**Kick-off: beginner's reflector telescope with mount and tripod**

Our dealers want a complete reflector telescope for beginners who drive out to dark sites: tube, finder, one eyepiece, hand-driven mount and tripod. We expect to sell 3,000 a year. Factory cost must stay under 280 euros.

**Seeing**
- Clear aperture of at least 110 mm.
- Standard 1.25 inch eyepieces (31.75 mm) and a camera on an M42 x 0.75 thread, its sensor 55 mm behind the thread's shoulder, must both reach focus.
- A small camera can ride on the tube on a 1/4-20 screw.

**Pointing**
- From the horizon to overhead, in every direction, without electricity.
- A push of 5 to 15 N at the tube's front end moves it, and it stays where it is left.
- A fine hand control follows the stars, at no more than 5 degrees a turn.

**Standing**
- With the tube level, its centreline is at least 1,200 mm above the ground, for standing adults.
- Customers will fit other telescopes on the standard 44 mm dovetail bar. The stand carries 8 kg without yielding, and without tipping on a 5 degree slope at any leg setting.

**Carrying**
- 13 kg at most, complete.
- The tube with its finder fits a 650 mm bag. No other unit is longer than 720 mm when packed.

**Surroundings**
- Night use outdoors, -10 to 35 °C, with heavy dew.

**Our shop**
We make stands and fittings for optical instruments. We don't make optical glass. The tooling budget covers only simple tools with few moving sections, and assembly is by hand with plain jigs.

The designer's answer:

**1. What the brief asks of the structure**

The hard cases are 8 kg hung beside the mount, a stand that packs short yet reaches 1,200 mm, and a tube that moves at 5 to 15 N but never drifts.

**2. Optics: 130 mm f/5**

The 650 mm bag sets the focal length. A bought 130 mm mirror of 650 mm focal length gives a 575 mm tube, or 587 mm with the finder's dew cap. At f/6 the focal length grows by 130 mm and the length becomes 717 mm: too long. A 110 mm mirror would pass, but collects (110/130)² = 72% of the light.

The focal plane lies 222 mm from the tube's axis. The cone there is 222/650 x 130 = 44 mm wide at the flat mirror, so a 47 mm flat takes it all. The drawtube starts 66 mm from the axis, just outside the beam's 65 mm radius.

A camera needs its thread's shoulder at 222 - 55 = 167 mm. With the drawtube in, the shoulder is at 150 mm, so the camera focuses 17 mm out. The eyepiece holder screws on the same thread and brings the supplied eyepiece to focus 22 mm out. Travel is 32 mm.

**3. Two plain axes, one module made twice**

An equatorial head would follow the sky with one knob. With the tube 206 mm off its axis, 8 kg needs 8 x 206/300 = 5.5 kg of counterweight at 300 mm, which takes the product past 13 kg. I choose an azimuth and an altitude axis.

The cost limit makes both axes the same module, so each of its pieces is made at least 6,000 times a year. The azimuth module carries the worst load: 78.5 N x 206 mm = 16.2 Nm.
- Its 15 mm aluminium journal sees 16,200/331 = 49 MPa. Its sharp shoulder may triple that to 147 MPa, still well below the alloy's yield of about 275 MPa.
- Its two ball bearings, 17 mm between centres, take 16.2/0.017 = 950 N each, under half their static rating of about 2,250 N.

The tube hangs on one side so that it can pass the legs at the zenith. A short steel weight closes the body's other end. At 1.4 kg it offsets little.

**4. Push it, then creep**

Each axis has a worm and a 120-tooth wheel, so one turn is 3 degrees, or 12 minutes of sky. The lead angle is 2.9 degrees, so the wheel can't drive the worm. A tangent screw would be cheaper, but must be wound back at the end of its thread.

The wheel runs loose on the shaft between two PET washers, squeezed by a disc spring. Slip torque is 300 N x 2 faces x 18 mm x 0.2 friction = 2.2 Nm. Eccentric bronze bushes set the worm's mesh, so the housings need no fine centre distance.

**5. Legs that pack short and still reach**

Two-section legs sized to 720 mm packed would put the tube at 1,207 mm on level ground. On a 5 degree slope the downhill foot costs 57 mm, and that fails. Three sections run from 660 to 1,410 mm, pivot to pad. The tube then stands at 1,386 mm, or about 1,320 mm on that slope.

The leg tubes are aluminium, 34, 29 and 24 mm across with 1 mm walls. In steel of the same section they would weigh 3.1 kg, not 1.1, and the product would reach 13.6 kg.

Each joint has a split nylon collar closed by a cam lever. I estimate 92 N in the worst leg under 8 kg, against 300 N of grip when new and 200 N after the nylon has crept. Three stays tie the legs to a hub on the centre column; lifting the hub folds all three together.

**6. Holding tube and mirrors**

Two hinged rings lined with felt clamp the tube and let it slide for balance. Both halves of a ring come from one die and differ only in drilling, again for cost. The outer half takes the camera screw. The saddle's upright jaw leaves a 4 mm gap, so the bar is laid in from the front before its screw is tightened. A second screw guards against a loose first one.

The primary sits on cork. Rubber lips keep its edge off the aluminium posts as the two shrink differently in the cold. Three pull screws, springs and lock screws align it. The flat hangs on four 0.5 mm vanes, tensioned by nuts outside the tube.

**7. Making it at 3,000 a year**

- **Die-cast aluminium** (head, sockets, base, axis body, tube rings, end rings, cell, focuser body, finder stalk): even walls, draft and few slides; fits are bored afterwards.
- **Sawn extrusions and drawn tube** (legs, column, stays, dovetail, saddle, finder shoe): constant sections, drilled in jigs where they take screws, pegs or rivets. The dovetail's balance mark is a shallow saw cut.
- **Moulded plastic** (collars, levers, hub, bushes, knobs): thin walls and draft. The collars are conditioned to room air, then bored parallel.
- **Turned parts** (module housings, shafts, drawtube, eyepiece and finder fittings, hand screws): thread reliefs and plain shoulders.
- **Gears**: hobbed aluminium wheels with helical teeth and no throat, lapped with their brass worms.
- **Sheet** (main tube, vanes, washers, focuser cover): one thickness each. The main tube's holes are cut flat before rolling.
- **Soft parts** (felt, cork, PET, rubber pads): die-cut. Feet and mirror clips are moulded rubber.

**Bought:** mirrors, lenses, bearings, disc and wave springs, shaft nuts, pins, rivets, O-ring and standard screws.

**8. Order of assembly**

1. Nest the leg tubes with bushes and collars; bond on the sockets; fit levers and feet.
2. Press the pivot pins into the sockets, lay the legs in the head and close it with its plate. Add column and hub, then rivet the stays.
3. Build each module: bearings and spacer, clutch on its shaft, bearing nut, then worm unit and knob.
4. Join base, azimuth module, body, altitude module, weight and saddle; bolt the mount to the tripod.
5. Clip the primary into its cell and hang the cell in the rear ring.
6. Fit finder shoe, focuser, spider, flat and end rings to the tube; align the mirrors.
7. Close the rings on the tube, the front one's edge 255 mm behind the tube's front end by a stick gauge, clamp the dovetail in the saddle at its balance mark, and add finder and eyepiece.

**9. Check against the brief**

- **Aperture 110 mm:** met, 130 mm, less three clips that overlap the edge by 2.5 mm.
- **Eyepiece and camera focus:** met, at 22 and 17 mm of 32 mm travel. The eyepiece seat is 31.8 mm.
- **Camera screw:** met by a tapped 1/4-20 hole on both rings; the stud or ball head that joins the camera to it isn't supplied.
- **Horizon to overhead, all round:** met. At the zenith the tube, clamped at its balance, clears the legs by only about 5 mm.
- **Push of 5 to 15 N:** met in altitude when balanced, 2.2 Nm/0.327 m = 6.7 N. Clamped 33 mm forward of balance, the level tube is about 1.6 Nm nose-heavy, and (2.2 - 1.6)/0.36 = 1.7 N pushes the front down, though it still stays where it is left. But the bar can slide 61 mm forward, and beyond 2.2/48 = 46 mm the clutch slips and the front drops. A stop screw in the bar, behind the saddle, must prevent that; it isn't in the model yet. The customer clamps the bar anew after each trip, so a saw cut in the bar's upper flank marks the balance: it shows right at the saddle's front end. The mark is right only while the rings stay where the shop sets them. Whoever slides the tube in them must find the balance anew, and a tube set further back can meet the legs at the zenith. Missed in azimuth above about 63 degrees, where the lever is short. A question to the buyer: above 63 degrees, may users push the tube beside the altitude axis, where 2.2/0.206 = 10.7 N turns the mount?
- **5 degrees a turn:** met, 3 degrees.
- **Height 1,200 mm:** met, 1,386 mm on level ground.
- **8 kg without yielding:** met at the azimuth journal and bearings with the load's centre 206 mm out; the rest of the load path and the leg locks are to be tested. An 8 kg telescope must balance within 2.2/78.5 = 28 mm for the clutch to hold it.
- **No tipping at 5 degrees:** met by the sum. Fully in is for carrying, but nothing stops its use. Legs of 600 mm when in would put the feet's edge 172 mm from the centre, and the stand would tip at about that slope. At 660 mm the edge is at 172 + 60 x sin 30.5°/2 = 187 mm, still inside the tube's 206 mm. The counterweight keeps the stand's own 6.7 kg centred, so with 8 kg on it the whole 14.7 kg has its centre 8 x 206/14.7 = 112 mm out, and about 660 mm up. It tips at a slope of (187 - 112)/660 = 0.114, or 6.5 degrees, and at 6.2 with the feet screwed right in. Slopes are to be tested with 8 kg, legs in and out.
- **Mass 13 kg:** met, 11.6 kg.
- **Packed sizes:** met, 587 mm for the tube and 712 mm for the tripod with its bolt, which leaves 8 mm for tolerances.
- **Dew and cold:** to be tested. Nothing is sealed. Blackened screws would rust, so the bought steel screws and their nuts are stainless, which costs a little more. The bearings, the pivot pins, the clutches' blackened disc springs and the steel shaft nuts can still rust, so the test must cover them.
- **280 euros:** not costed. Shared modules and ring dies serve it. The tools aren't priced against the tooling budget either.

**10. To be done next**

Release waits for both steps.

1. Get the buyer's answer on azimuth. If it is no, another way to turn the mount by a push near the zenith has to be worked out; the model has none.
2. Add the bar's stop screw, run the tests still open in section 9, and cost the product and its tools.

design.py (build123d, millimetres) builds the pieces and their assembly, and ends with product, the parts list, where each made piece names the folder of its shop programs. Part 1 of 3:

FILE: design.py
"""Newtonian reflector, 130 mm f/5, on an alt-azimuth mount and a three-section tripod."""
from math import asin, atan2, cos, degrees, hypot, pi, radians, sin, sqrt, tan

from build123d import *


CUT, KEEP = Mode.SUBTRACT, Mode.INTERSECT
FLIP, TO_X, TO_Y = Rot(180, 0, 0), Rot(0, 90, 0), Rot(-90, 0, 0)  # each turns +z: down, to +x, to +y
THIRDS, QUARTERS = (0, 120, 240), (0, 90, 180, 270)
PITCH = {2: 0.4, 3: 0.5, 4: 0.7, 5: 0.8, 6: 1, 8: 1.25, 10: 1.5}
FINE = 0.75  # pitch of the optical threads

AZIMUTH, ALTITUDE, FOCUS, WORM_ANGLE = -54, 33, 2, 115
ALTITUDE_ENDS = (247.5, -88.5)  # over the zenith and down; it has no stop, and at this azimuth the front ring meets a leg there
SPREAD, FOLDED = 30.5, 2.6  # the legs fold until they meet the stays' inner ends
LEG_ANGLES, COLLAR_2 = (90, 210, 330), (888, 919, 919)  # where each leg's lower collar is set

# Tripod head; heights count from the leg pivots
PIVOT_R, PIN_D, PIN_L, PIVOT_SCREW_Y = 47, 8, 60, 25  # two screws press each pin into its seat and take up the play
HEAD_R, HEAD_TOP, HEAD_SPLIT, NOTCH_TOP, WALL = 71, 23, -4.2, 6.5, 3.5
PLATE_R, PLATE_T, PLATE_SCREW_R, CHEEK_Y = 68, 8, 55, 19.9
CHEEK_DRAFT, WASHER_D, NYLON_T, WAVE_T, WAVE_GAP = 1.5, 16, 1.6, 0.5, 0.65  # a nylon and a wave washer press on each side of a leg
CHEEK_AT_PIN = CHEEK_Y + HEAD_SPLIT * tan(radians(CHEEK_DRAFT))
REGISTER_R, REGISTER_H, BOLT_D, BOLT_TIP = 47.8, 1.5, 10, 45  # M10 mount bolt
CIRCLIP_GROOVE, CIRCLIP_T, CIRCLIP_Z = 8, 1, HEAD_TOP + REGISTER_H + 0.5  # DIN 6799 clip: keeps bolt and column in the head

# Legs; lengths count down the leg from its pivot. Fully in (660) the stand tips at 6.5 degrees under 8 kg; with its own telescope it stands on a 10 degree slope from 800 on
SOCKET_R, SOCKET_END, SOCKET_FLOOR = 20, 52, 12
UPPER_D, MIDDLE_D, LOWER_D, LEG_WALL = 34, 29, 24, 1
COLLAR_1, LEG_END, PAD_AT = 453, 1098, 1130
MIDDLE_L, LOWER_L, BUSH_L, BUSH_T, PEG_D = 590, 460, 62, 1.35, 6  # the bushes leave two diameters of overlap at the stop
COLLAR_UP, COLLAR_DOWN, COLLAR_WALL, COLLAR_PLAY, SLIT = 23, 25, 2.2, (0.04, 0.1), 3.2  # play on the outer and the inner tube
LUG_X, LUG_Y, LUG_ROUND, FIX_Z, LEVER_Z = 25, 5.7, 3, 15, -11
CAM_R, CAM_THROW, PAST_CENTRE, LEVER_H, LEVER_OPEN, BARREL_D = 7, 1.2, 10, 24, 90, 7
LEVER_Y = LUG_Y + CAM_R + CAM_THROW * cos(radians(PAST_CENTRE))
PLUG_FLANGE, FOOT_PLUG_L, PAD_R, PAD_H, PAD_ROUND, STEM_Z, STEM_L = 3, 17, 16.5, 16, 7, 2, 40
PIVOT_Z = ((PAD_AT + PAD_H / 2 - PAD_ROUND) * cos(radians(SPREAD))
           + (PAD_R - PAD_ROUND) * sin(radians(SPREAD)) + PAD_ROUND)

# Column and spreader
COLUMN_D, COLUMN_WALL, COLUMN_END, COLUMN_PLUG_L = 36, 1.5, -402, 22
COLUMN_TOP = HEAD_SPLIT - PLATE_T - PLUG_FLANGE
GRIP_D, GRIP_BORE, GRIP_END = 44, 35, -151
HUB_R, HUB_UP, HUB_DOWN, HUB_PIN_R, WING_Z, WING_R, WING_ANGLE = 22, 30, 10, 33, 20, 27, 180
HUB_Z = COLUMN_END + HUB_DOWN
FORK_X, FORK_Z, FORK_GAP, FORK_W, EYE_R, RIVET_D = -33, 24, 14.6, 22, 7, 4
STAY_D, STAY_WALL, STAY_END = 14, 1.5, 7

# Mount; a module's heights count from its housing's shoulder
BASE_R, BASE_H, BASE_WEB, BASE_BOSS, MODULE_R, MODULE_H, FLANGE_H = 52, 58, 19, 4.5, 39, 33, 36
SPIGOT_D, SPIGOT_L, SPIGOT_GROOVE, GROOVE_W, STUB_D, STUB_L = 68, 14, 8.5, 5.4, 40, 10
CHAMBER_R, CHAMBER_FLOOR, HOUSING_END, SHAFT_END = 31.5, 2, -22, -32
BEARING_BORE, BEARING_D, BEARING_W, BEARING_FIT = 15, 28, 7, 0.01  # ball bearing 6902: tight in the housing, sliding on the shaft
SHAFT_D, SHAFT_FLAT, CLUTCH_D, FRICTION_T, KEYED_T, END_THREAD = 20, 8.5, 48, 1, 2, 12
MODULE, WHEEL_TEETH, WHEEL_W, WHEEL_BORE, WORM_D, BACKLASH = 0.5, 120, 6, 23, 10, 0.06
DISC_D, DISC_T, DISC_H, LOCK_NUT_H = 40, 0.8, 1.2, 9  # the disc spring is 1.7 high when free and gives 300 N; the clutch slips at 2.2 Nm
DOG_D, FRICTION_SHANK, FRICTION_HEAD, FRICTION_OUT = 3.6, 28, 12, 6  # screwed in, this screw holds the clutch nut, and turning the axis sets the friction
WHEEL_BUSH_D, WHEEL_BUSH_BORE, WHEEL_BUSH_W = WHEEL_BORE + 0.05, SHAFT_D + 0.08, WHEEL_W - 1  # pressed in, its bore closes to 0.04 of play
LEAD, LEAD_ANGLE = pi * MODULE, degrees(atan2(MODULE, WORM_D))
ECCENTRIC, MESH_SET = 0.3, 0.05  # the eccentric bushes set the worm this much closer, which leaves 0.02 of backlash
WORM_X, WORM_Z = (MODULE * WHEEL_TEETH + WORM_D) / 2 - MESH_SET, 19.5
WORM_HALF, WORM_NECK, WORM_SHOULDER, JOURNAL_D, WORM_STUB, STUB_FLAT, STUB_FLAT_L = 9, 8.4, 17, 6, 41, 2, 9
STEM_D, STEM_FROM, STEM_SCREW_Z, WORM_KNOB = 12, 32, 36.5, 65  # carries the knob clear of the housing and the counterweight
WORM_SEAT, WORM_FACE, WORM_BOX_H, WORM_BOX_HALF = 27.5, 45.5, 25, 27
WORM_BUSH_D, WORM_BUSH_L, WORM_BUSH_RIM, WORM_BUSH_RIM_L = 12, 10.5, 14, 3
WORM_FLAT, WINDOW_W, WINDOW_HALF, WINDOW_DEPTH = WORM_BOX_H + 0.2, 8, 14, 4
CLUTCH_TOP, CLUTCH_BOTTOM = WORM_Z + WHEEL_W / 2 + FRICTION_T, WORM_Z - WHEEL_W / 2 - FRICTION_T
BODY_R, BODY_FRONT, BODY_BACK, BODY_H, BODY_FOOT_R, WEIGHT_L = 39.5, 52, -45, 41, 25.5, 28
BODY_FOOT, BODY_SEAT, SHELF_Z, SHELF_R, SHELF_CUT = 0.3 - BODY_H, STUB_L - BODY_H, -25, 23.5, (30, 16)  # four screws draw the shelf onto the azimuth shaft
KNOB_D, KNOB_H, KNOB_BORE, KNOB_CAP_D, KNOB_CAP_T, KNOB_FLUTES = 28, 12, 5, 23, 1, 16
FLANK, DOVETAIL_W, DOVETAIL_H, DOVETAIL_L, DOVETAIL_CHANNEL = 15, 44, 10, 190, 3.5  # standard 44 mm dovetail
SADDLE_L, SADDLE_FLOOR, SADDLE_JAW, SADDLE_GAP, SADDLE_REACH = 70, 6, 14, 4, 14  # the gap lets the bar in from the front
CLAMP_SHANK, CLAMP_NECK, CLAMP_L, CLAMP_HEAD = 18, 13, 25, 20

# Optical tube; z counts from its mouth, +x is the focuser's side
TUBE_R, TUBE_T, TUBE_L, SEAM = 80, 0.8, 575, 225
AXIS_Z = -327  # the altitude axis, where the tube balances; it passes the legs at the zenith by 5
RIM_R, RIM_L, RIM_SPIGOT, RIM_SCREW, RIM_BORE = 81, 19, 30, 24.5, 74.5
RINGS_Z, RING_PITCH, RING_W, RING_BORE, RING_R, RING_BOSS = -348, 161, 24, 81.7, 88, 92
HINGE_Y, CLAMP_Y, CLAMP_GAP, CLAMP_LUG, FELT_T, FELT_W, FELT_ARC = -94.5, 98, 1.5, 8.5, 2, 20, 172
RING_OPEN, TUBE_SLIDE = 198, (-116, 106)  # a cap meets its base; the rings meet the focuser, and the rear rim screws
DOVETAIL_FREE = (RING_PITCH - SADDLE_L) / 2 - 5  # each way, until a screw's head under the bar meets the saddle
KNUCKLE_R, CAMERA_THREAD = 6, 6.35  # 1/4-20 camera screw
BACK_DEPTH, BACK_T, CELL_GAP, CELL_T, CELL_R, CELL_SCREW_R = 3.5, 4, 7, 6, 73.3, 52
MIRROR_D, MIRROR_T, FOCAL_LENGTH, CORK_D, CORK_T, CORK_R = 130, 22, 650, 16, 1.5, 54
CLIP_IN, CLIP_OUT, CLIP_W, CLIP_T, CLIP_PLATE_T, CLIP_SCREW = 62.5, 72.8, 20, 2, 1, (69.3, 6)
CELL_Z, POST_TOP = -TUBE_L + BACK_DEPTH + BACK_T + CELL_GAP, CELL_T + CORK_T + MIRROR_T
SPIDER_Z, SPIDER_R, SPIDER_TOP, SPIDER_NOTCH, NOTCH_ROUND = -38, 22, 10, 11, 3.5  # hub
VANE_H, VANE_T, VANE_HOLES, VANE_EDGE = 12, 0.5, (17.7, 70), 3
STUD_R, STUD_D, STUD_HEAD, STUD_FLAT, STUD_L = 76, 8, 9.5, 7, 12  # the studs end 3 short of the wall, so their nuts tension and centre the spider
NUT_D, NUT_L, TILT_R, HOLDER_R, HOLDER_GAP = 10, 9, 7.5, 15, 4
FLAT_D, FLAT_T, FLAT_OFFSET = 47, 8.5, 2.2  # the flat is offset to take the whole cone

# Focuser; heights count from the tube's axis, with the drawtube fully in
FOCUSER_Z, FOCUSER_HOLE, FOOT_R, FOOT_T, FOOT_SCREW, BARREL_R, FOCUSER_TOP = -105, 51, 35.5, 3, 30.5, 26, 138
DRAW_D, DRAW_PLAY, DRAW_BORE, DRAW_START, DRAW_FLANGE, DRAW_THREAD, TRAVEL = 40, 0.05, 34, 66, 2, 38, 32  # bore, flange, thread and travel
DRAW_STOP = DRAW_START + DRAW_FLANGE + TRAVEL
RACK_SEAT, RACK_H, RACK_W, RACK_FROM, RACK_TO, RACK_GAPS, RACK_SCREW_Z = 19.5, 4, 6, 69, 124, 25, (72.5, 120.5)
PINION_TEETH, PINION_W, PINION_Z, KNOB_AT = 18, 8, 112, 28
RACK_PITCH_Y = RACK_SEAT + RACK_H - MODULE
RACK_LAST_GAP = PINION_Z - FOCUS + 3 * LEAD
PINION_Y = RACK_PITCH_Y + MODULE * PINION_TEETH / 2
BOX_W, BOX_Y, TENSION_PAD, TENSION_T, SHIM_T, COVER_T = 23, PINION_Y + 2, (5, 8), 4, 1, 1.2
COVER_Y = PINION_Y + KNOB_BORE / 2 + SHIM_T + 0.9 * TENSION_T  # two rubber pads press slippery shims on the pinion's shaft with 40 N
COVER_W, COVER_L, COVER_ROUND, COVER_SCREW = 24, 24, 3, (7.9, 8)
ADAPTER_D, ADAPTER_L, T_THREAD, T_THREAD_L = 45, 12, 42, 5.5  # T-ring M42 x 0.75, under the eyepiece holder; a sensor 55 behind it is in focus 17 out
EYEPIECE_HOLDER_L, EYEPIECE_SEAT, EYEPIECE_SEAT_L = 52, 31.8, 28  # 1.25 inch seat; the eyepiece is in focus 22 out
EYEPIECE_D, EYEPIECE_BARREL, EYEPIECE_H, EYECUP_H, EYECUP_THREAD = 34, 31.7, 22, 12, 31
EYECUP_Z = EYEPIECE_H + 0.3  # the eyecup seats on the lens, clear of the shoulder
LENS_D, LENS_T, LENS_Z, SPACER_L = 24, 7, 13, 3
NOSE_L, FILTER_THREAD, FILTER_PITCH, FILTER_L = 22, 28.5, 0.6, 5  # 1.25 inch filter thread

# Finder, 6 x 30; z counts from its stalk
FINDER_ANGLE, FINDER_Z, FINDER_R = 45, -101, 197
SHOE_L, SHOE_FLOOR, SHOE_JAW, JAW_T, SHOE_SCREW, STALK_FOOT_W, STALK_FOOT_H, STALK_LIP = 40, 6, 11, 8, 11, 26, 12, 3
POST_W, POST_T, SLEEVE_R, SLEEVE_FRONT, SLEEVE_BACK, AIM_Z, AIM_R = 15, 12, 18.5, 30, -23, -11, 21
FINDER_D, FINDER_BORE, FINDER_FRONT, FINDER_BACK, ORING_Z, ORING_BORE = 28, 24, 65, -26, 26, 26
DEW_D, DEW_L, DEW_THREAD, DEW_SOCKET, OBJECTIVE_D, OBJECTIVE_CLEAR, OBJECTIVE_Z = 33, 42, 27, 10, 30, 28.8, 25
FOCUS_RING_Z, FOCUS_RING_L, DEW_THREAD_L = FINDER_FRONT + 2, 4, 12  # the dew cap screws in or out to focus, and the ring locks it
DEW_Z = FOCUS_RING_Z + FOCUS_RING_L
OCULAR_D, OCULAR_L, OCULAR_THREAD, OCULAR_LENS, RETICLE_Z, OCULAR_SEAT = 20, 45, 25, 16, -19, 5.5


def up(z):
    return Pos(0, 0, z)


def radial(r, z, angles):
    """Places on a cylinder about z, each looking outward."""
    return [Rot(0, 0, a) * Pos(r, 0, z) * TO_X for a in angles]


def circle_of(r, z, angles):
    return [Rot(0, 0, a) * Pos(r, 0, z) for a in angles]


def each(*lists):
    """Every product of one place from each list."""
    first, *rest = [places if isinstance(places, list) else [places] for places in lists]
    return [a * b for a in first for b in each(*rest)] if rest else first


def on_flank(width, floor, height, distance):
    """A place square to a dovetail's +y flank, and so far off it."""
    return Pos(floor + height, width / 2 - height * tan(radians(FLANK))) * Rot(0, 0, -FLANK) * TO_Y * Pos(0, 0, distance)


def fork_at(spread):
    """Radius and height of a stay's outer rivet."""
    down, a = COLLAR_1 - FORK_Z, radians(spread)
    return PIVOT_R + down * sin(a) + FORK_X * cos(a), FORK_X * sin(a) - down * cos(a)


STAY_L = hypot(fork_at(SPREAD)[0] - HUB_PIN_R, fork_at(SPREAD)[1] - HUB_Z)
HUB_LIFT = fork_at(FOLDED)[1] + sqrt(STAY_L**2 - (fork_at(FOLDED)[0] - HUB_PIN_R) ** 2) - HUB_Z
NOTCH_X = 27  # the plate's notch clears the socket as the leg folds

# Hole patterns: each place lies at the hole's mouth and looks out of it
PLATE_SCREWS = circle_of(PLATE_SCREW_R, 0, (60, 180, 300))
PIVOT_SCREWS = each(circle_of(PIVOT_R, 0, THIRDS), [Pos(0, y, 0) for y in (-PIVOT_SCREW_Y, PIVOT_SCREW_Y)])
CHEEKS = each(circle_of(PIVOT_R, 0, THIRDS), circle_of(0, 0, (0, 180)), Pos(0, CHEEK_AT_PIN, 0) * Rot(90 + CHEEK_DRAFT, 0, 0))
PEG_HOLE = Pos(0, 0, -BUSH_L / 2) * TO_X
HUB_RIVETS = each(circle_of(HUB_PIN_R, 0, THIRDS), Pos(0, FORK_W / 2, 0) * TO_Y)
WING_SEAT = radial(WING_R, WING_Z, [WING_ANGLE])[0]
STAY_HOLES = [Pos(0, STAY_D / 2, z) * TO_Y for z in (0, STAY_L)]
BASE_SCREWS = radial(MODULE_R, BASE_H - SPIGOT_GROOVE, (30, 150, 270))
BODY_ENDS = [Pos(BODY_FRONT, 0, 0) * Rot(0, 90, 180), Pos(BODY_BACK, 0, 0) * Rot(0, -90, 0)]
BODY_SCREWS = each(BODY_ENDS, radial(MODULE_R, -SPIGOT_GROOVE, THIRDS))
FRICTION_SEAT = radial(MODULE_R, CLUTCH_BOTTOM - KEYED_T - DISC_H - LOCK_NUT_H / 2, [-100])[0]
WORM_SCREWS = [Pos(0, y, z) * TO_X for y in (-22, 22) for z in (-9.2, 9.2)]
WORM_BORE = Pos(0, 0, ECCENTRIC) * TO_Y
BUSH_SCREWS = [Pos(WORM_FACE - WORM_X, y, ECCENTRIC) * TO_X for y in (-22, 22)]
STEM_SCREW = radial(STEM_D / 2, STEM_SCREW_Z, [0])[0]
STUB_SCREWS = [Pos(x, y, 0) for x in (-10, 10) for y in (-10, 10)]
SADDLE_CLAMP = on_flank(DOVETAIL_W, SADDLE_FLOOR, 5.5, 0)
SAFETY_SCREW = Pos(0, 0, 22) * SADDLE_CLAMP
RING_SEATS = [Pos(0, 0, z) for z in (RING_PITCH / 2, -RING_PITCH / 2)]
RING_HINGE = Pos(0, HINGE_Y, RING_W / 2)
RING_CLAMP = Pos(CLAMP_LUG, CLAMP_Y, 0) * TO_X
RIM_SCREWS = radial(TUBE_R, -RIM_SCREW, QUARTERS)
RIMS = [Pos(), Pos(0, 0, -TUBE_L) * FLIP]
PULL_SCREWS, LOCK_SCREWS = circle_of(CELL_SCREW_R, 0, (60, 180, 300)), circle_of(CELL_SCREW_R, 0, (80, 200, 320))
CLIP_HOLES = [Pos(CLIP_SCREW[0], y, 0) for y in (-CLIP_SCREW[1], CLIP_SCREW[1])]
CLIPS = circle_of(0, POST_TOP, THIRDS)
VANES, TILT_SCREWS = circle_of(0, 0, QUARTERS), circle_of(TILT_R, SPIDER_TOP, (45, 165, 285))
VANE_SEATS = [Pos(x, -VANE_T / 2, 0) * TO_Y for x in VANE_HOLES]
STUD_SCREW = Pos(0, -VANE_T / 2, VANE_HOLES[1] - STUD_R) * TO_Y
SPIDER_NUTS = radial(TUBE_R, SPIDER_Z, QUARTERS)
FOCUSER_SCREWS = [Pos(-FOOT_SCREW * cos(a), 0, 0) * Rot(degrees(asin(FOOT_SCREW * sin(a) / (TUBE_R + FOOT_T))), 0, 0) * up(TUBE_R) for a in map(radians, (0, 125, -125))]
FOCUSER_SEAT = Pos(0, 0, FOCUSER_Z) * TO_X
COVER_HOLES = [Pos(x * COVER_SCREW[0], y * COVER_SCREW[1], 0) for x in (-1, 1) for y in (-1, 1)]
COVER_SEAT = Pos(0, -COVER_Y, PINION_Z) * Rot(90, 0, 0)
RACK_SCREWS = [Pos(0, -RACK_SEAT, z) * Rot(90, 0, 0) for z in RACK_SCREW_Z]
EYEPIECE_SCREW = radial(ADAPTER_D / 2, EYEPIECE_HOLDER_L - 13, [-30])[0]
SHOE_SEAT = Rot(0, 0, FINDER_ANGLE) * Pos(TUBE_R, 0, FINDER_Z)
SHOE_SCREWS = [Pos(0, 0, z) * TO_X for z in (-SHOE_SCREW, SHOE_SCREW)]
SHOE_CLAMP = on_flank(STALK_FOOT_W, SHOE_FLOOR, 4.5, 0)
AIM_SCREWS, PLUNGER_SEAT = radial(AIM_R, AIM_Z, (0, 90)), radial(AIM_R, AIM_Z, [225])[0]


def outline(plane, *corners):
    """A polygon. A third number rounds its corner, or chamfers it if negative."""
    with BuildSketch(plane, mode=Mode.PRIVATE) as sketch:
        Polygon(*[corner[:2] for corner in corners], align=None)
        for x, y, size in (corner for corner in corners if len(corner) == 3):
            (fillet if size > 0 else chamfer)(sketch.vertices().sort_by_distance((x, y, 0))[0], abs(size))
    return sketch.sketch


def rectangle(plane, x0, x1, y0, y1):
    return outline(plane, (x0, y0), (x1, y0), (x1, y1), (x0, y1))


def turned(*corners, mode=Mode.ADD):
    """Revolves a (radius, z) outline about z."""
    revolve(outline(Plane.XZ, *corners), Axis.Z, mode=mode)


def rod(d, z0, z1, at=Pos(), mode=Mode.ADD):
    with Locations(*each(at, Pos(0, 0, (z0 + z1) / 2))):
        Cylinder(d / 2, abs(z1 - z0), mode=mode)


def holes(at, d, depth):
    rod(d, -depth, 1, at, CUT)


def tapped(at, d, depth):
    """Blind threads, drilled three pitches deeper."""
    holes(at, d, depth)
    holes(at, d - PITCH[d], depth + 3 * PITCH[d])


def cored(at, d, depth):
    """Cast holes, widening away from their mouths."""
    with Locations(*at):
        Cone(d / 2 + 0.05 * depth, d / 2, depth, align=(Align.CENTER, Align.CENTER, Align.MAX), mode=CUT)


def drafted(plane, low, high, angle):
    """Keeps what lies between low and high on the plane's y, with draft both ways from its x = 0."""
    lean = 100 * tan(radians(angle))
    extrude(outline(plane, (0, low), (100, low + lean), (100, high - lean), (0, high), (-100, high - lean), (-100, low + lean)), 150, both=True, mode=KEEP)


def countersunk(at, d, clearance, depth):
    """Holes for ISO 10642 heads."""
    holes(at, clearance, depth)
    with Locations(*at):
        Cone(0, 1.12 * d, 1.12 * d, align=(Align.CENTER, Align.CENTER, Align.MAX), mode=CUT)

def threaded_end(d, shoulder, end):
    """Outline of a fine thread from its shoulder: relief, thread and lead-in."""
    relief = shoulder + (1.5 if end > shoulder else -1.5)
    return (d / 2 - 0.6, shoulder), (d / 2 - 0.6, relief), (d / 2, relief), (d / 2, end, -0.6)


def spigot(d, shoulder, groove, end):
    """Outline of a module's spigot from its shoulder, with the groove for the set screws."""
    r, half = d / 2 - 0.03, GROOVE_W / 2 * (1 if end > shoulder else -1)
    return (r, shoulder), (r, groove - half), (d / 2 - 1, groove - half), (d / 2 - 1, groove + half), (r, groove + half), (r, end, -0.5)

def gear(teeth):
    """Involute outline with a tooth on +x."""
    pitch_r, pressure = MODULE * teeth / 2, radians(20)
    base, radii = pitch_r * cos(pressure), (pitch_r - 1.25 * MODULE, pitch_r, pitch_r + MODULE)
    rolled = [sqrt(max(r / base, 1) ** 2 - 1) for r in radii]
    half = [(LEAD - BACKLASH) / (4 * pitch_r) + tan(pressure) - pressure - t + atan2(t, 1) for t in rolled]

    def flank(tooth, side):
        angles = [2 * pi * tooth / teeth + side * a for a in half]
        return [(r * cos(a), r * sin(a)) for r, a in zip(radii, angles)]

    edges = []
    for tooth in range(teeth):
        rise, fall, after = flank(tooth, -1), flank(tooth, 1), flank(tooth + 1, -1)
        edges += [Edge.make_three_point_arc(*rise), Edge.make_line(rise[2], fall[2]), Edge.make_three_point_arc(*fall[::-1]), Edge.make_line(fall[0], after[0])]
    return Face(Wire(edges))


def tooth_gap(plane, pitch_line, at):
    """One gap of a rack or worm whose teeth point to the plane's +x."""
    sides = [(pitch_line + h, (LEAD + BACKLASH) / 4 + h * tan(radians(20))) for h in (-1.25 * MODULE, 1.2 * MODULE)]
    return outline(plane, *[(x, at - w) for x, w in sides], *[(x, at + w) for x, w in sides[::-1]])


def sleeve(d, bore, z0, z1):
    """A length of tube, or a washer."""
    with BuildPart() as piece:
        rod(d, z0, z1)
        if bore:
            rod(bore, z0, z1, mode=CUT)
    return piece.part


# ---------------------------------------------------------------- tripod

def head_dome(inset, mode=Mode.ADD):
    top = HEAD_TOP - inset
    turned((0, HEAD_SPLIT), (HEAD_R - inset, HEAD_SPLIT), (HEAD_R - inset - 0.11 * (top - HEAD_SPLIT), top, 15 - inset), (0, top), mode=mode)


def make_head(machined=True):
    underside = Plane.XY.offset(HEAD_SPLIT)
    with BuildPart() as head:
        head_dome(0)
        with BuildPart(mode=CUT):
            head_dome(WALL)
            for a in THIRDS:
                leg = underside.rotated((0, 0, a))
                extrude(rectangle(leg, PIVOT_R, 80, -CHEEK_Y - 1, CHEEK_Y + 1), NOTCH_TOP - HEAD_SPLIT)
            for a in THIRDS:  # cheeks and screw bosses
                leg = underside.rotated((0, 0, a))
                for side in (-1, 1):
                    extrude(rectangle(leg, 13, 85, side * CHEEK_Y, side * (CHEEK_Y + WALL)), 30, taper=-CHEEK_DRAFT, mode=CUT)
                extrude(rectangle(leg.rotated((0, 0, 60)), PLATE_SCREW_R, 75, -1.2, 1.2), 30, taper=-1.5, mode=CUT)
            for boss in each(PLATE_SCREWS, up(HEAD_SPLIT)):
                add(boss * Solid.make_cone(8, 8.7, 30), mode=CUT)
            add(up(HEAD_SPLIT) * Solid.make_cone(10, 10.7, 30), mode=CUT)  # the mount bolt clamps through this boss
        for boss in each(PLATE_SCREWS, up(HEAD_SPLIT)):
            add(boss * Solid.make_cone(3.3, 2.6, 22.5), mode=CUT)
        seat = PIN_D / 2 + 0.1
        for a in THIRDS:  # seats of the pivot pins
            slot = outline(Plane.XZ, (PIVOT_R - seat - 0.3, HEAD_SPLIT), (PIVOT_R + seat + 0.3, HEAD_SPLIT),
                           (PIVOT_R + seat - 0.1, PIN_D / 2, seat - 0.1), (PIVOT_R - seat + 0.1, PIN_D / 2, seat - 0.1))
            extrude(slot.rotate(Axis.Z, a), PIN_L / 2 + 1, both=True, mode=CUT)
        turned((0, HEAD_TOP), (REGISTER_R, HEAD_TOP), (REGISTER_R - 0.2, HEAD_TOP + REGISTER_H), (0, HEAD_TOP + REGISTER_H))  # centres the base
        cored([up(HEAD_TOP + REGISTER_H)], BOLT_D + 1, HEAD_TOP + REGISTER_H - HEAD_SPLIT)
        if machined:
            tapped(each(PLATE_SCREWS, up(HEAD_SPLIT) * FLIP), 8, 14)
    return head.part


def make_head_plate(machined=True):
    with BuildPart() as plate:
        with BuildSketch() as plan:
            Circle(PLATE_R)
            with PolarLocations(NOTCH_X + 30, 3):
                RectangleRounded(60, 2 * CHEEK_Y + 1, 3, mode=CUT)
        extrude(amount=-PLATE_T, taper=2)
        with BuildSketch():
            offset(plan.sketch, -4.5)
            with Locations(*PLATE_SCREWS):
                Circle(10, mode=CUT)
            with Locations(*PIVOT_SCREWS):
                Circle(5, mode=CUT)
            Circle(10, mode=CUT)
        extrude(amount=WALL - PLATE_T, taper=4, mode=CUT)
        fillet(plate.faces().filter_by(Plane.XY).sort_by(Axis.Z)[1].edges(), 0.6)
        cored(PLATE_SCREWS, 9, PLATE_T)
        cored([Pos()], BOLT_D + 1, PLATE_T)
        if machined:
            holes(PIVOT_SCREWS, 4, PLATE_T)
    return plate.part


def make_leg_socket(machined=True):
    bore = UPPER_D / 2 + 0.05
    with BuildPart() as socket:
        turned((0, 11), (13, 11, 3), (SOCKET_R - 0.9, 3, 5), (SOCKET_R, -SOCKET_END), (bore - 0.25, -SOCKET_END),
               (bore - 1.3, -SOCKET_FLOOR), (15.2, -SOCKET_FLOOR), (14.4, 2, 3), (11, 7.5, 2), (0, 7.5))
        flat, low, lean = CHEEK_AT_PIN - NYLON_T - WAVE_GAP, WASHER_D / 2 + 1, tan(radians(CHEEK_DRAFT))
        for side in (-1, 1):  # seats of the washers
            extrude(outline(Plane.YZ, (side * (flat + low * lean), -low), (side * 25, -low), (side * 25, low), (side * (flat - low * lean), low)), 15, both=True, mode=CUT)
        if machined:
            rod(2 * bore, -SOCKET_END, -SOCKET_FLOOR, mode=CUT)
            rod(PIN_D - 0.05, -SOCKET_R, SOCKET_R, TO_Y, CUT)
    return socket.part


def make_upper_leg():
    return sleeve(UPPER_D, UPPER_D - 2 * LEG_WALL, 0, COLLAR_1 - SOCKET_FLOOR)


def inner_leg(d, length):
    with BuildPart() as leg:
        add(sleeve(d, d - 2 * LEG_WALL, 0, length))
        rod(PEG_D, -d, d, up(length) * PEG_HOLE, CUT)
    return leg.part


def make_middle_leg():
    return inner_leg(MIDDLE_D, MIDDLE_L)


def make_lower_leg():
    return inner_leg(LOWER_D, LOWER_L)


def collar_hollow(outer, inner, mode=Mode.ADD):
    """Both bores as moulded, with stock for boring, and the slit; they meet at the end of the outer tube."""
    turned((0, COLLAR_UP), (outer / 2 - 0.1, COLLAR_UP), (outer / 2 - 0.31, 0), (inner / 2 - 0.3, 0),
           (inner / 2 - 0.07, -COLLAR_DOWN), (0, -COLLAR_DOWN), mode=mode)
    half, wide = SLIT / 2, SLIT / 2 + 0.25
    slit = outline(Plane.YZ, (-wide, COLLAR_UP), (-half, 0), (-wide, -COLLAR_DOWN), (wide, -COLLAR_DOWN), (half, 0), (wide, COLLAR_UP))
    extrude(slit, LUG_X + 8, dir=(1, 0, 0), mode=mode)


def fork_gap(mode=Mode.ADD):
    extrude(rectangle(Plane.YZ.offset(-UPPER_D / 2 - 0.5), -FORK_GAP / 2 + 0.15, FORK_GAP / 2 - 0.15, 2, FORK_Z + EYE_R + 1), -25, taper=-0.6, mode=mode)


def collar(outer, inner, fork, machined):
    # The draw bolt is set snug with the lever open, 1 further in than drawn. The cam then closes the lugs by 1:
    # 0.45 takes up the play and the rest squeezes the tube. The collar is drawn unbent
    with BuildPart() as piece:
        if fork:
            ear = outline(Plane.XZ, (-12, 3), (-12, COLLAR_UP - 1), (FORK_X + 12, COLLAR_UP - 1), (FORK_X + 4, FORK_Z + EYE_R, 4),
                          (FORK_X - EYE_R, FORK_Z + EYE_R, 6), (FORK_X - EYE_R, FORK_Z - 5, 6), (-19, 3))
            extrude(ear, FORK_W / 2, both=True, taper=1)
            fork_gap(CUT)
            holes(Pos(FORK_X, FORK_W / 2, FORK_Z) * TO_Y, RIVET_D + 0.1, FORK_W)
        rod(outer + 2 * COLLAR_WALL, -COLLAR_DOWN, COLLAR_UP)
        lug = outline(Plane.XZ, (10, 2 - COLLAR_DOWN), (LUG_X + 7, 5 - COLLAR_DOWN, 3), (LUG_X + 7, COLLAR_UP - 1, 3), (10, COLLAR_UP - 1))
        extrude(lug, LUG_Y, both=True, taper=2)
        fillet(piece.edges(Select.NEW).filter_by(Axis.Z), LUG_ROUND)  # roots of the lugs
        collar_hollow(outer, inner, CUT)
        cross_slit = outline(Plane.YZ.offset(8), (0, 0.5), (25, 0.2), (25, 2.8), (0, 2.5), (-25, 2.8), (-25, 0.2))
        extrude(cross_slit, LUG_X, dir=(1, 0, 0), mode=CUT)  # parts the lever's clamp from the fixed one
        holes([Pos(LUG_X, LUG_Y, z) * TO_Y for z in (FIX_Z, LEVER_Z)], 4.2, 2 * LUG_Y)
        if machined:
            rod(outer + COLLAR_PLAY[0], 0, COLLAR_UP, mode=CUT)
            rod(inner + COLLAR_PLAY[1], -COLLAR_DOWN, 0, mode=CUT)
    return piece.part


def make_upper_collar(machined=True):
    return collar(UPPER_D, MIDDLE_D, True, machined)


def make_lower_collar(machined=True):
    return collar(MIDDLE_D, LOWER_D, False, machined)


def bolt_slot(mode=Mode.ADD):
    """The draw bolt meets one end of this slot with the lever shut, and the other with it open."""
    extrude(rectangle(Plane.XZ.offset(-2.02), -2, 10, -2.2, 2.2), 12, taper=-0.6, mode=mode)


def make_lever():
    wrap = [Pos(-LUG_X, -LEVER_Y) * place for place in circle_of(UPPER_D / 2 + COLLAR_WALL + 2.6, 0, (85, 122))]
    with BuildPart() as lever:
        with BuildSketch():
            SlotArc(Edge.make_three_point_arc((-3, 1.5), *[place.position for place in wrap]), 3.8)
        extrude(amount=LEVER_H / 2, both=True, taper=0.6)
        with Locations(*each(Rot(0, 0, PAST_CENTRE) * Pos(0, -CAM_THROW), [Pos(), FLIP])):
            Cone(CAM_R, CAM_R - 0.13, LEVER_H / 2, align=(Align.CENTER, Align.CENTER, Align.MIN))
        turned((0, -LEVER_H / 2), (BARREL_D / 2 + 0.25, -LEVER_H / 2), (BARREL_D / 2 + 0.1, 0), (BARREL_D / 2 + 0.25, LEVER_H / 2), (0, LEVER_H / 2), mode=CUT)
        bolt_slot(CUT)
    return lever.part


def make_barrel_nut():
    with BuildPart() as barrel:
        rod(BARREL_D, 1 - LEVER_H / 2, LEVER_H / 2 - 1)
        rod(4, -BARREL_D, BARREL_D, TO_Y, CUT)
    return barrel.part


def guide_bush(d):
    """One of two half shells between the tubes; its peg sits in the inner one."""
    with BuildPart() as bush:
        add(sleeve(d + 2 * BUSH_T, d, -BUSH_L, 0))
        split(bisect_by=Plane.YZ.offset(BUSH_T))
        drafted(Plane.XZ.shift_origin((BUSH_T, 0, 0)), -BUSH_L, 0, 0.6)
        rod(PEG_D - 0.1, d / 2 - 1.5, d / 2 + 0.5, PEG_HOLE)
    return bush.part


def make_middle_bush():
    return guide_bush(MIDDLE_D)


def make_lower_bush():
    return guide_bush(LOWER_D)


def tube_plug(flange_d, bore, length):
    with BuildPart() as plug:
        turned((0, -PLUG_FLANGE), (flange_d / 2, -PLUG_FLANGE), (flange_d / 2, 0), (bore / 2 - 0.1, 0), (bore / 2 - 0.1, length, -0.8), (0, length))
        rod(BOLT_D, -PLUG_FLANGE, length, mode=CUT)
    return plug.part


def make_foot_plug():
    return tube_plug(LOWER_D + 2, LOWER_D - 2 * LEG_WALL, FOOT_PLUG_L)


def make_column_plug():
    return tube_plug(COLUMN_D + 3, COLUMN_D - 2 * COLUMN_WALL, COLUMN_PLUG_L)


def make_mount_bolt():
    r, groove, low, high = BOLT_D / 2, CIRCLIP_GROOVE / 2, COLUMN_TOP - COLUMN_PLUG_L, CIRCLIP_Z + CIRCLIP_T + 0.05
    with BuildPart() as bolt:
        turned((0, low), (r, low, -1), (r, CIRCLIP_Z), (groove, CIRCLIP_Z), (groove, high), (r, high), (r, BOLT_TIP, -1), (0, BOLT_TIP))
    return bolt.part


def foot_stem():
    return Pos(0, 0, STEM_Z) * FLIP * hex_bolt(BOLT_D, STEM_L, 16, 6.4)


def make_foot_pad():
    stem = foot_stem()
    with BuildPart() as pad:
        turned((0, -PAD_H / 2), (PAD_R, -PAD_H / 2, PAD_ROUND), (PAD_R, PAD_H / 2, PAD_ROUND), (0, PAD_H / 2))
        add(stem, mode=CUT)
    return pad.part


def make_column():
    return sleeve(COLUMN_D, COLUMN_D - 2 * COLUMN_WALL, COLUMN_END, COLUMN_TOP)


def make_grip():
    return sleeve(GRIP_D, GRIP_BORE, GRIP_END, COLUMN_TOP)


def hub_bore(mode=Mode.ADD):
    turned((0, -HUB_DOWN), (COLUMN_D / 2 + 0.65, -HUB_DOWN), (COLUMN_D / 2 + 0.13, HUB_UP), (0, HUB_UP), mode=mode)


def make_hub(machined=True):
    with BuildPart() as fork:
        for side in (-1, 1):
            extrude(rectangle(Plane.XY, 15, HUB_PIN_R + EYE_R + 1, side * FORK_GAP / 2, side * FORK_W / 2), HUB_DOWN, both=True, taper=0.6)
        side_view = outline(Plane.XZ, (15, -EYE_R - 1), (HUB_PIN_R + EYE_R, -EYE_R, 6.9), (HUB_PIN_R + EYE_R, EYE_R, 6.9), (15, HUB_DOWN))
        extrude(side_view, FORK_W, both=True, mode=KEEP)
    with BuildPart() as hub:
        turned((0, -HUB_DOWN), (HUB_R - 0.2, -HUB_DOWN), (HUB_R, 0), (HUB_R - 0.5, HUB_UP, 1.5), (0, HUB_UP))
        with PolarLocations(0, 3):
            add(fork.part)
        with Locations(WING_SEAT):
            Cone(6.3, 6, 8, align=(Align.CENTER, Align.CENTER, Align.MAX))
        holes(WING_SEAT, 6, 12)
        hub_bore(CUT)
        if machined:
            holes(HUB_RIVETS, RIVET_D + 0.1, FORK_W)
    return hub.part


def make_stay():
    with BuildPart() as stay:
        add(sleeve(STAY_D, STAY_D - 2 * STAY_WALL, -STAY_END, STAY_L + STAY_END))
        holes(STAY_HOLES, RIVET_D + 0.2, STAY_D)
    return stay.part


# ---------------------------------------------------------------- mount

def make_base(machined=True):
    seat = SPIGOT_D / 2
    with BuildPart() as base:
        turned((BASE_R, 0), (BASE_R - 0.2, 6, 3), (MODULE_R + 0.7, 19, 12), (MODULE_R, BASE_H), (seat - 0.3, BASE_H),
               (seat - 1.3, BASE_WEB + 4, 2), (4.1, BASE_WEB + 4), (3.4, BASE_BOSS), (9, BASE_BOSS), (9.5, BASE_WEB, 1),
               (MODULE_R - 2, BASE_WEB, 2), (REGISTER_R - 0.1, 5, 2), (REGISTER_R + 0.2, 0))
        if machined:
            rod(SPIGOT_D, BASE_H - SPIGOT_L - 1, BASE_H, mode=CUT)
            rod(BOLT_D, 0, BASE_WEB + 4, mode=CUT)
            holes(BASE_SCREWS, 5, 7)
    return base.part


def make_module_housing():
    seat = (BEARING_D - BEARING_FIT) / 2
    with BuildPart() as housing:
        turned((MODULE_R, MODULE_H, -0.5), (MODULE_R, 0), *spigot(SPIGOT_D, 0, -SPIGOT_GROOVE, -SPIGOT_L), (seat + 5, -SPIGOT_L),
               (seat + 5, HOUSING_END, -0.5), (seat, HOUSING_END, -0.4), (seat, HOUSING_END + BEARING_W), (seat - 2, HOUSING_END + BEARING_W),
               (seat - 2, CHAMBER_FLOOR - BEARING_W), (seat, CHAMBER_FLOOR - BEARING_W), (seat, CHAMBER_FLOOR, -0.4),
               (CHAMBER_R, CHAMBER_FLOOR), (CHAMBER_R, MODULE_H))
        extrude(rectangle(Plane.YZ.offset(WORM_SEAT), -40, 40, WORM_Z - WORM_FLAT / 2, WORM_Z + WORM_FLAT / 2), 15, mode=CUT)
        holes(each(Pos(WORM_SEAT, 0, WORM_Z), WORM_SCREWS), 3, 8)
        holes(FRICTION_SEAT, 6, 9)
    return housing.part


def make_axis_shaft():
    journal, step, top = (BEARING_BORE - BEARING_FIT) / 2, HOUSING_END + 0.5, FLANGE_H + STUB_L
    with BuildPart() as shaft:
        turned((0, top), (STUB_D / 2 - 0.02, top, -0.5), (STUB_D / 2 - 0.02, FLANGE_H), (MODULE_R, FLANGE_H, -0.5), (MODULE_R, MODULE_H + 0.5),
               (CLUTCH_D / 2 + 1, MODULE_H + 0.5), (CLUTCH_D / 2 + 1, CLUTCH_TOP), (SHAFT_D / 2, CLUTCH_TOP), (SHAFT_D / 2, CHAMBER_FLOOR, -0.6),
               (journal, CHAMBER_FLOOR), (journal, step, -0.4), *threaded_end(END_THREAD, step, SHAFT_END), (0, SHAFT_END))
        extrude(rectangle(Plane.YZ.offset(SHAFT_FLAT), -10, 10, 0, CLUTCH_BOTTOM + 0.5), 5, mode=CUT)
        tapped(each(Pos(0, 0, top), STUB_SCREWS), 5, 12)
    return shaft.part


def make_bearing_spacer():
    """As long as the housing's shoulder, so the nut clamps the inner rings and not the balls."""
    return sleeve(18.5, BEARING_BORE + 0.1, HOUSING_END + BEARING_W, CHAMBER_FLOOR - BEARING_W)


def make_friction_screw():
    """Its dog reaches the floor of the nut's slot; a nylon locking patch on the thread keeps it backed out."""
    r, dog = FRICTION_HEAD / 2, 3.5 - FRICTION_SHANK
    with BuildPart() as piece:
        turned((0, -FRICTION_SHANK), (DOG_D / 2, -FRICTION_SHANK, -0.5), (DOG_D / 2, dog), (3, dog, -0.7), (3, 0), (r, 0, -0.5), (r, 7, -0.5), (0, 7))
    return piece.part


def make_worm_wheel():
    # helical teeth, lapped in with their worm and greased, where a throated wheel would be hobbed
    twist = degrees(WHEEL_W * tan(radians(LEAD_ANGLE)) / (MODULE * WHEEL_TEETH / 2))
    teeth = Pos(0, 0, -WHEEL_W / 2) * Rot(0, 0, -twist / 2) * gear(WHEEL_TEETH)
    with BuildPart() as wheel:
        add(Solid.extrude_linear_with_rotation(teeth, (0, 0, 0), (0, 0, WHEEL_W), twist))
        rod(WHEEL_BORE, -WHEEL_W, WHEEL_W, mode=CUT)
    return wheel.part


def make_wheel_bush():
    return sleeve(WHEEL_BUSH_D, WHEEL_BUSH_BORE, -WHEEL_BUSH_W / 2, WHEEL_BUSH_W / 2)


def make_friction_washer():
    return sleeve(CLUTCH_D, SHAFT_D + 0.4, 0, FRICTION_T)


def make_keyed_washer():
    with BuildPart() as washer:
        rod(CLUTCH_D, 0, KEYED_T)
        with BuildSketch():
            Circle(SHAFT_D / 2 + 0.15)
            split(bisect_by=Plane.YZ.offset(SHAFT_FLAT + 0.1), keep=Keep.BOTTOM)
        extrude(amount=KEYED_T, mode=CUT)
    return washer.part


def make_worm_housing():
    with BuildPart() as box:
        with BuildSketch(Plane.XZ), Locations(((WORM_SEAT + WORM_FACE) / 2 - WORM_X, 0)):
            RectangleRounded(WORM_FACE - WORM_SEAT, WORM_BOX_H, 0.5)
        extrude(amount=WORM_BOX_HALF, both=True)
        rod(WORM_BUSH_D, -WORM_BOX_HALF, WORM_BOX_HALF, WORM_BORE, CUT)
        holes(BUSH_SCREWS, 4, 6)
        with BuildSketch(Plane.YZ.offset(WORM_SEAT - WORM_X)):  # the wheel reaches in here
            SlotCenterToCenter(2 * WINDOW_HALF, WINDOW_W)
        extrude(amount=WINDOW_DEPTH, mode=CUT)
        holes(each(Pos(WORM_FACE - WORM_X, 0, 0), WORM_SCREWS), 3.4, WORM_FACE - WORM_SEAT)
    return box.part

def make_worm_bush(bored=True):
    """Turned by its knurled rim it sets the mesh, pushed in it takes up the end float, and a set screw locks both."""
    r, rim, end = WORM_BUSH_D / 2 - 0.01, WORM_BUSH_RIM / 2, WORM_BUSH_L + WORM_BUSH_RIM_L
    with BuildPart() as bush:
        turned((0, 0), (r, 0, -0.4), (r, WORM_BUSH_L), (rim, WORM_BUSH_L), (rim, end, -0.4), (0, end))
        if bored:
            rod(JOURNAL_D, 0, end, Pos(0, ECCENTRIC, 0), CUT)
    return bush.part

def make_worm(threaded=True):
    tip, neck, journal = WORM_D / 2 + MODULE, WORM_NECK / 2, JOURNAL_D / 2 - 0.015
    with BuildPart() as worm:
        turned((0, WORM_STUB), (journal, WORM_STUB, -0.5), (journal, WORM_SHOULDER), (neck, WORM_SHOULDER), (neck, WORM_HALF), (tip, WORM_HALF),
               (tip, -WORM_HALF), (neck, -WORM_HALF), (neck, -WORM_SHOULDER), (journal, -WORM_SHOULDER), (journal, -WORM_STUB, -0.5), (0, -WORM_STUB))
        for end in (-1, 1):  # the knob's stem goes on either end
            extrude(rectangle(Plane.YZ.offset(STUB_FLAT), -3, 3, end * (WORM_STUB - STUB_FLAT_L), end * WORM_STUB), 2, mode=CUT)
        if threaded:
            path = Edge.make_helix(LEAD, LEAD, WORM_D / 2)
            turn = Solid.sweep(tooth_gap(Plane.XZ, WORM_D / 2, 0).face(), path, is_frenet=True)
            for k in range(-7, 7):
                add(Pos(0, 0, k * LEAD) * turn, mode=CUT, clean=False)
    return worm.part


def make_knob_stem():
    r, end = STEM_D / 2, WORM_KNOB + KNOB_H - 2
    with BuildPart() as stem:
        turned((0, STEM_FROM), (r, STEM_FROM, -0.5), (r, WORM_KNOB, -0.5), (KNOB_BORE / 2, WORM_KNOB), (KNOB_BORE / 2, end, -0.5), (0, end))
        rod(JOURNAL_D + 0.05, STEM_FROM, WORM_STUB + 1, mode=CUT)
        holes(STEM_SCREW, 4, r)
    return stem.part


def make_knob():
    r, ledge = KNOB_D / 2, KNOB_H - KNOB_CAP_T
    with BuildPart() as knob:
        turned((KNOB_BORE / 2 - 0.05, ledge / 2), (KNOB_BORE / 2, 0), (r - 0.3, 0, 1), (r, KNOB_H), (KNOB_CAP_D / 2 + 0.1, KNOB_H), (KNOB_CAP_D / 2 + 0.1, ledge),
               (KNOB_CAP_D / 2 - 0.6, ledge), (KNOB_CAP_D / 2 - 0.8, 2.4, 1), (5, 2.4, 1), (4.8, ledge), (KNOB_BORE / 2, ledge))
        with PolarLocations(r + 0.9, KNOB_FLUTES):
            Cone(1.9, 1.6, KNOB_H, align=(Align.CENTER, Align.CENTER, Align.MIN), mode=CUT)
    return knob.part


def make_knob_cap():
    return sleeve(KNOB_CAP_D, 0, 0, KNOB_CAP_T)


def body_cores():
    """The tapered hollows of the two arms, which leave a shelf over the foot, and of the foot."""
    r = SPIGOT_D / 2 - 0.3
    with BuildPart() as shelf:
        rod(2 * SHELF_R, -BODY_H, 0)
        extrude(outline(Plane.XZ, (-SHELF_R, -BODY_H), (SHELF_R, -BODY_H), (SHELF_R, SHELF_Z + 0.2), (0, SHELF_Z + 1.1), (-SHELF_R, SHELF_Z + 0.2)), SHELF_R, both=True, mode=KEEP)
    arms = [end * Solid.make_cone(r, r - 1.4, abs(end.position.X), Plane.XY.reverse()) - shelf.part for end in BODY_ENDS]
    return [*arms, Solid.make_cone(STUB_D / 2 - 0.3, STUB_D / 2 - 0.9, BODY_SEAT - BODY_FOOT - 0.5, Plane.XY.offset(BODY_FOOT))]


def make_axis_body(machined=True):
    cores = body_cores()
    with BuildPart() as body:
        rod(2 * BODY_R, BODY_BACK, BODY_FRONT, TO_X)
        rod(2 * BODY_FOOT_R, BODY_FOOT, 0)
        fillet(body.edges(Select.NEW), 1)
        add(cores, mode=CUT)
        if machined:
            holes(BODY_ENDS, SPIGOT_D, SPIGOT_L + 0.5)
            rod(STUB_D, BODY_FOOT, BODY_SEAT, mode=CUT)
            with BuildSketch(Plane.YZ), Locations((0, SHELF_Z + SHELF_CUT[1] / 2)):
                SlotCenterToCenter(*SHELF_CUT)
            extrude(amount=SHELF_R, both=True, mode=CUT)
            holes(BODY_SCREWS, 5, 7)
            rod(5.5, BODY_SEAT, SHELF_Z, STUB_SCREWS, CUT)
    return body.part


def make_counterweight():
    with BuildPart() as weight:
        turned((0, WEIGHT_L), (MODULE_R, WEIGHT_L, 4), (MODULE_R, 0), *spigot(SPIGOT_D, 0, -SPIGOT_GROOVE, -SPIGOT_L), (0, -SPIGOT_L))
    return weight.part


def make_saddle():
    """An undercut jaw on -y; the jaw on +y is upright and carries the screws."""
    slope, half, top, hook = tan(radians(FLANK)), DOVETAIL_W / 2, SADDLE_FLOOR + SADDLE_JAW, SADDLE_FLOOR + DOVETAIL_H
    outer = half + SADDLE_REACH / cos(radians(FLANK))
    with BuildPart() as saddle:
        extrude(outline(Plane.XY, (0, -29, 1), (0, 32, 1), (SADDLE_FLOOR, outer, 1), (top, outer - SADDLE_JAW * slope, 1), (top, half + SADDLE_GAP, 1),
                        (SADDLE_FLOOR, half + SADDLE_GAP), (SADDLE_FLOOR, -half), (hook, -half + DOVETAIL_H * slope, 0.5), (hook, -half - 5, 2)), SADDLE_L / 2, both=True)
        countersunk(each(Pos(SADDLE_FLOOR, 0, 0) * TO_X, STUB_SCREWS), 5, 5.5, SADDLE_FLOOR)
        rod(6, 0, SADDLE_REACH + 1, SADDLE_CLAMP, CUT)
        rod(5, 0, SADDLE_REACH + 1, SAFETY_SCREW, CUT)
    return saddle.part


def make_clamp_knob():
    with BuildPart() as knob:
        turned((0, -CLAMP_SHANK), (3, -CLAMP_SHANK, -0.7), (3, 0), (6, 0), (6, CLAMP_NECK),
               (CLAMP_HEAD / 2, CLAMP_NECK, -0.8), (CLAMP_HEAD / 2, CLAMP_L, -0.8), (0, CLAMP_L))
    return knob.part


# ---------------------------------------------------------------- optical tube

def make_dovetail():
    half, top = DOVETAIL_W / 2, DOVETAIL_W / 2 - DOVETAIL_H * tan(radians(FLANK))
    with BuildPart() as bar:
        extrude(outline(Plane.XY, (0, -half, 0.5), (DOVETAIL_H, -top, 0.5), (DOVETAIL_H, top, 0.5), (0, half, 0.5), (0, 7, 0.5),
                        (DOVETAIL_CHANNEL, 7, 0.5), (DOVETAIL_CHANNEL, -7, 0.5), (0, -7, 0.5)), DOVETAIL_L / 2, both=True)
        holes(each(RING_SEATS, Pos(DOVETAIL_H, 0, 0) * TO_X), 6.6, DOVETAIL_H)
        mark = Plane.XY.offset(AXIS_Z - RINGS_Z + SADDLE_L / 2)  # at the saddle's front end when the tube balances
        extrude(outline(mark, (0, half - 1), (DOVETAIL_H, top - 1), (DOVETAIL_H, top + 1), (0, half + 1)), 1, mode=CUT)
    return bar.part


def ring_half(boss_hole=0, clamp_hole=0):
    """Both halves of a tube ring are one casting, parted at x = 0; their hinge knuckles interleave."""
    half, clear = RING_W / 2, RING_R + 1
    with BuildPart() as ring:
        rod(2 * RING_R, -half, half)
        for side in (-1, 1):
            extrude(rectangle(Plane.YZ.offset(35), side * 26, side * 75, -6, 6), RING_R - 35, taper=-1.5, mode=CUT)
        rod(2 * RING_R - 4, -half, half)
        extrude(outline(Plane.YZ.offset(RING_BORE), *[(y, z, 3) for y, z in ((-9, -9), (9, -9), (9, 9), (-9, 9))]), RING_BOSS - RING_BORE, taper=5)
        extrude(outline(Plane.XY, (0, -clear), (0, 0), (CLAMP_GAP, 0), (CLAMP_GAP, clear), (-clear, clear), (-clear, -clear)), half, both=True, mode=CUT)
        lug = outline(Plane.YZ.offset(CLAMP_GAP), (RING_BORE, -10), (CLAMP_Y + 9, -9, 6), (CLAMP_Y + 9, 9, 6), (RING_BORE, 10))
        extrude(lug, CLAMP_LUG - CLAMP_GAP, taper=2)
        for low in (-half, 0):
            with BuildPart():
                extrude(outline(Plane.XY, (-KNUCKLE_R, HINGE_Y - KNUCKLE_R, KNUCKLE_R - 0.1), (4, HINGE_Y - KNUCKLE_R, 6), (24, -RING_BORE), (0, -RING_BORE - 2),
                                (0, HINGE_Y + KNUCKLE_R), (-KNUCKLE_R, HINGE_Y + KNUCKLE_R, KNUCKLE_R - 0.1)), half, both=True)
                drafted(Plane.XZ, low, low + half / 2 - 0.1, 1.5)
        drafted(Plane.XZ, -half, half, 1)
        rod(2 * RING_BORE, -half, half, mode=CUT)
        cored([Pos(RING_BORE - 1, 0, 0) * Rot(0, -90, 0)], 3.7, RING_BOSS - RING_BORE + 1)
        if boss_hole:
            holes(Pos(RING_BOSS, 0, 0) * TO_X, boss_hole, 12)
            holes(RING_CLAMP, clamp_hole, CLAMP_LUG)
            holes(RING_HINGE, RIVET_D + 0.1, RING_W)
    return ring.part


def make_ring_base():
    return ring_half(6, 6)


def make_ring_cap():
    return ring_half(CAMERA_THREAD, 6.6)


def make_felt():
    with BuildPart() as felt:
        strip = rectangle(Plane.XZ, RING_BORE - FELT_T, RING_BORE, -FELT_W / 2, FELT_W / 2)
        revolve(strip.rotate(Axis.Z, -FELT_ARC / 2), Axis.Z, FELT_ARC)
    return felt.part


TUBE_HOLES = [*each(RIMS, RIM_SCREWS), *SPIDER_NUTS, *each(FOCUSER_SEAT, FOCUSER_SCREWS), *each(SHOE_SEAT, SHOE_SCREWS)]


def make_tube():
    with BuildPart() as tube:
        add(sleeve(2 * TUBE_R, 2 * (TUBE_R - TUBE_T), RIM_L - TUBE_L, -RIM_L))
        holes(TUBE_HOLES, 4.5, 3)
        rod(FOCUSER_HOLE, 0, TUBE_R, FOCUSER_SEAT, CUT)
    return tube.part


def end_ring(inside, machined):
    fit = TUBE_R - TUBE_T - 0.3
    with BuildPart() as ring:
        turned((RIM_R - 0.5, 0, 1.6), (RIM_R, -RIM_L), (fit, -RIM_L), (fit - 0.2, -RIM_SPIGOT), *inside)
        if machined:
            holes(RIM_SCREWS, 4, 7)
    return ring.part


def make_front_ring(machined=True):
    return end_ring([(RIM_BORE, -RIM_SPIGOT), (RIM_BORE + 0.6, 2 - RIM_L), (RIM_BORE + 2.4, 6 - RIM_L), (RIM_BORE + 3, 0, 1)], machined)
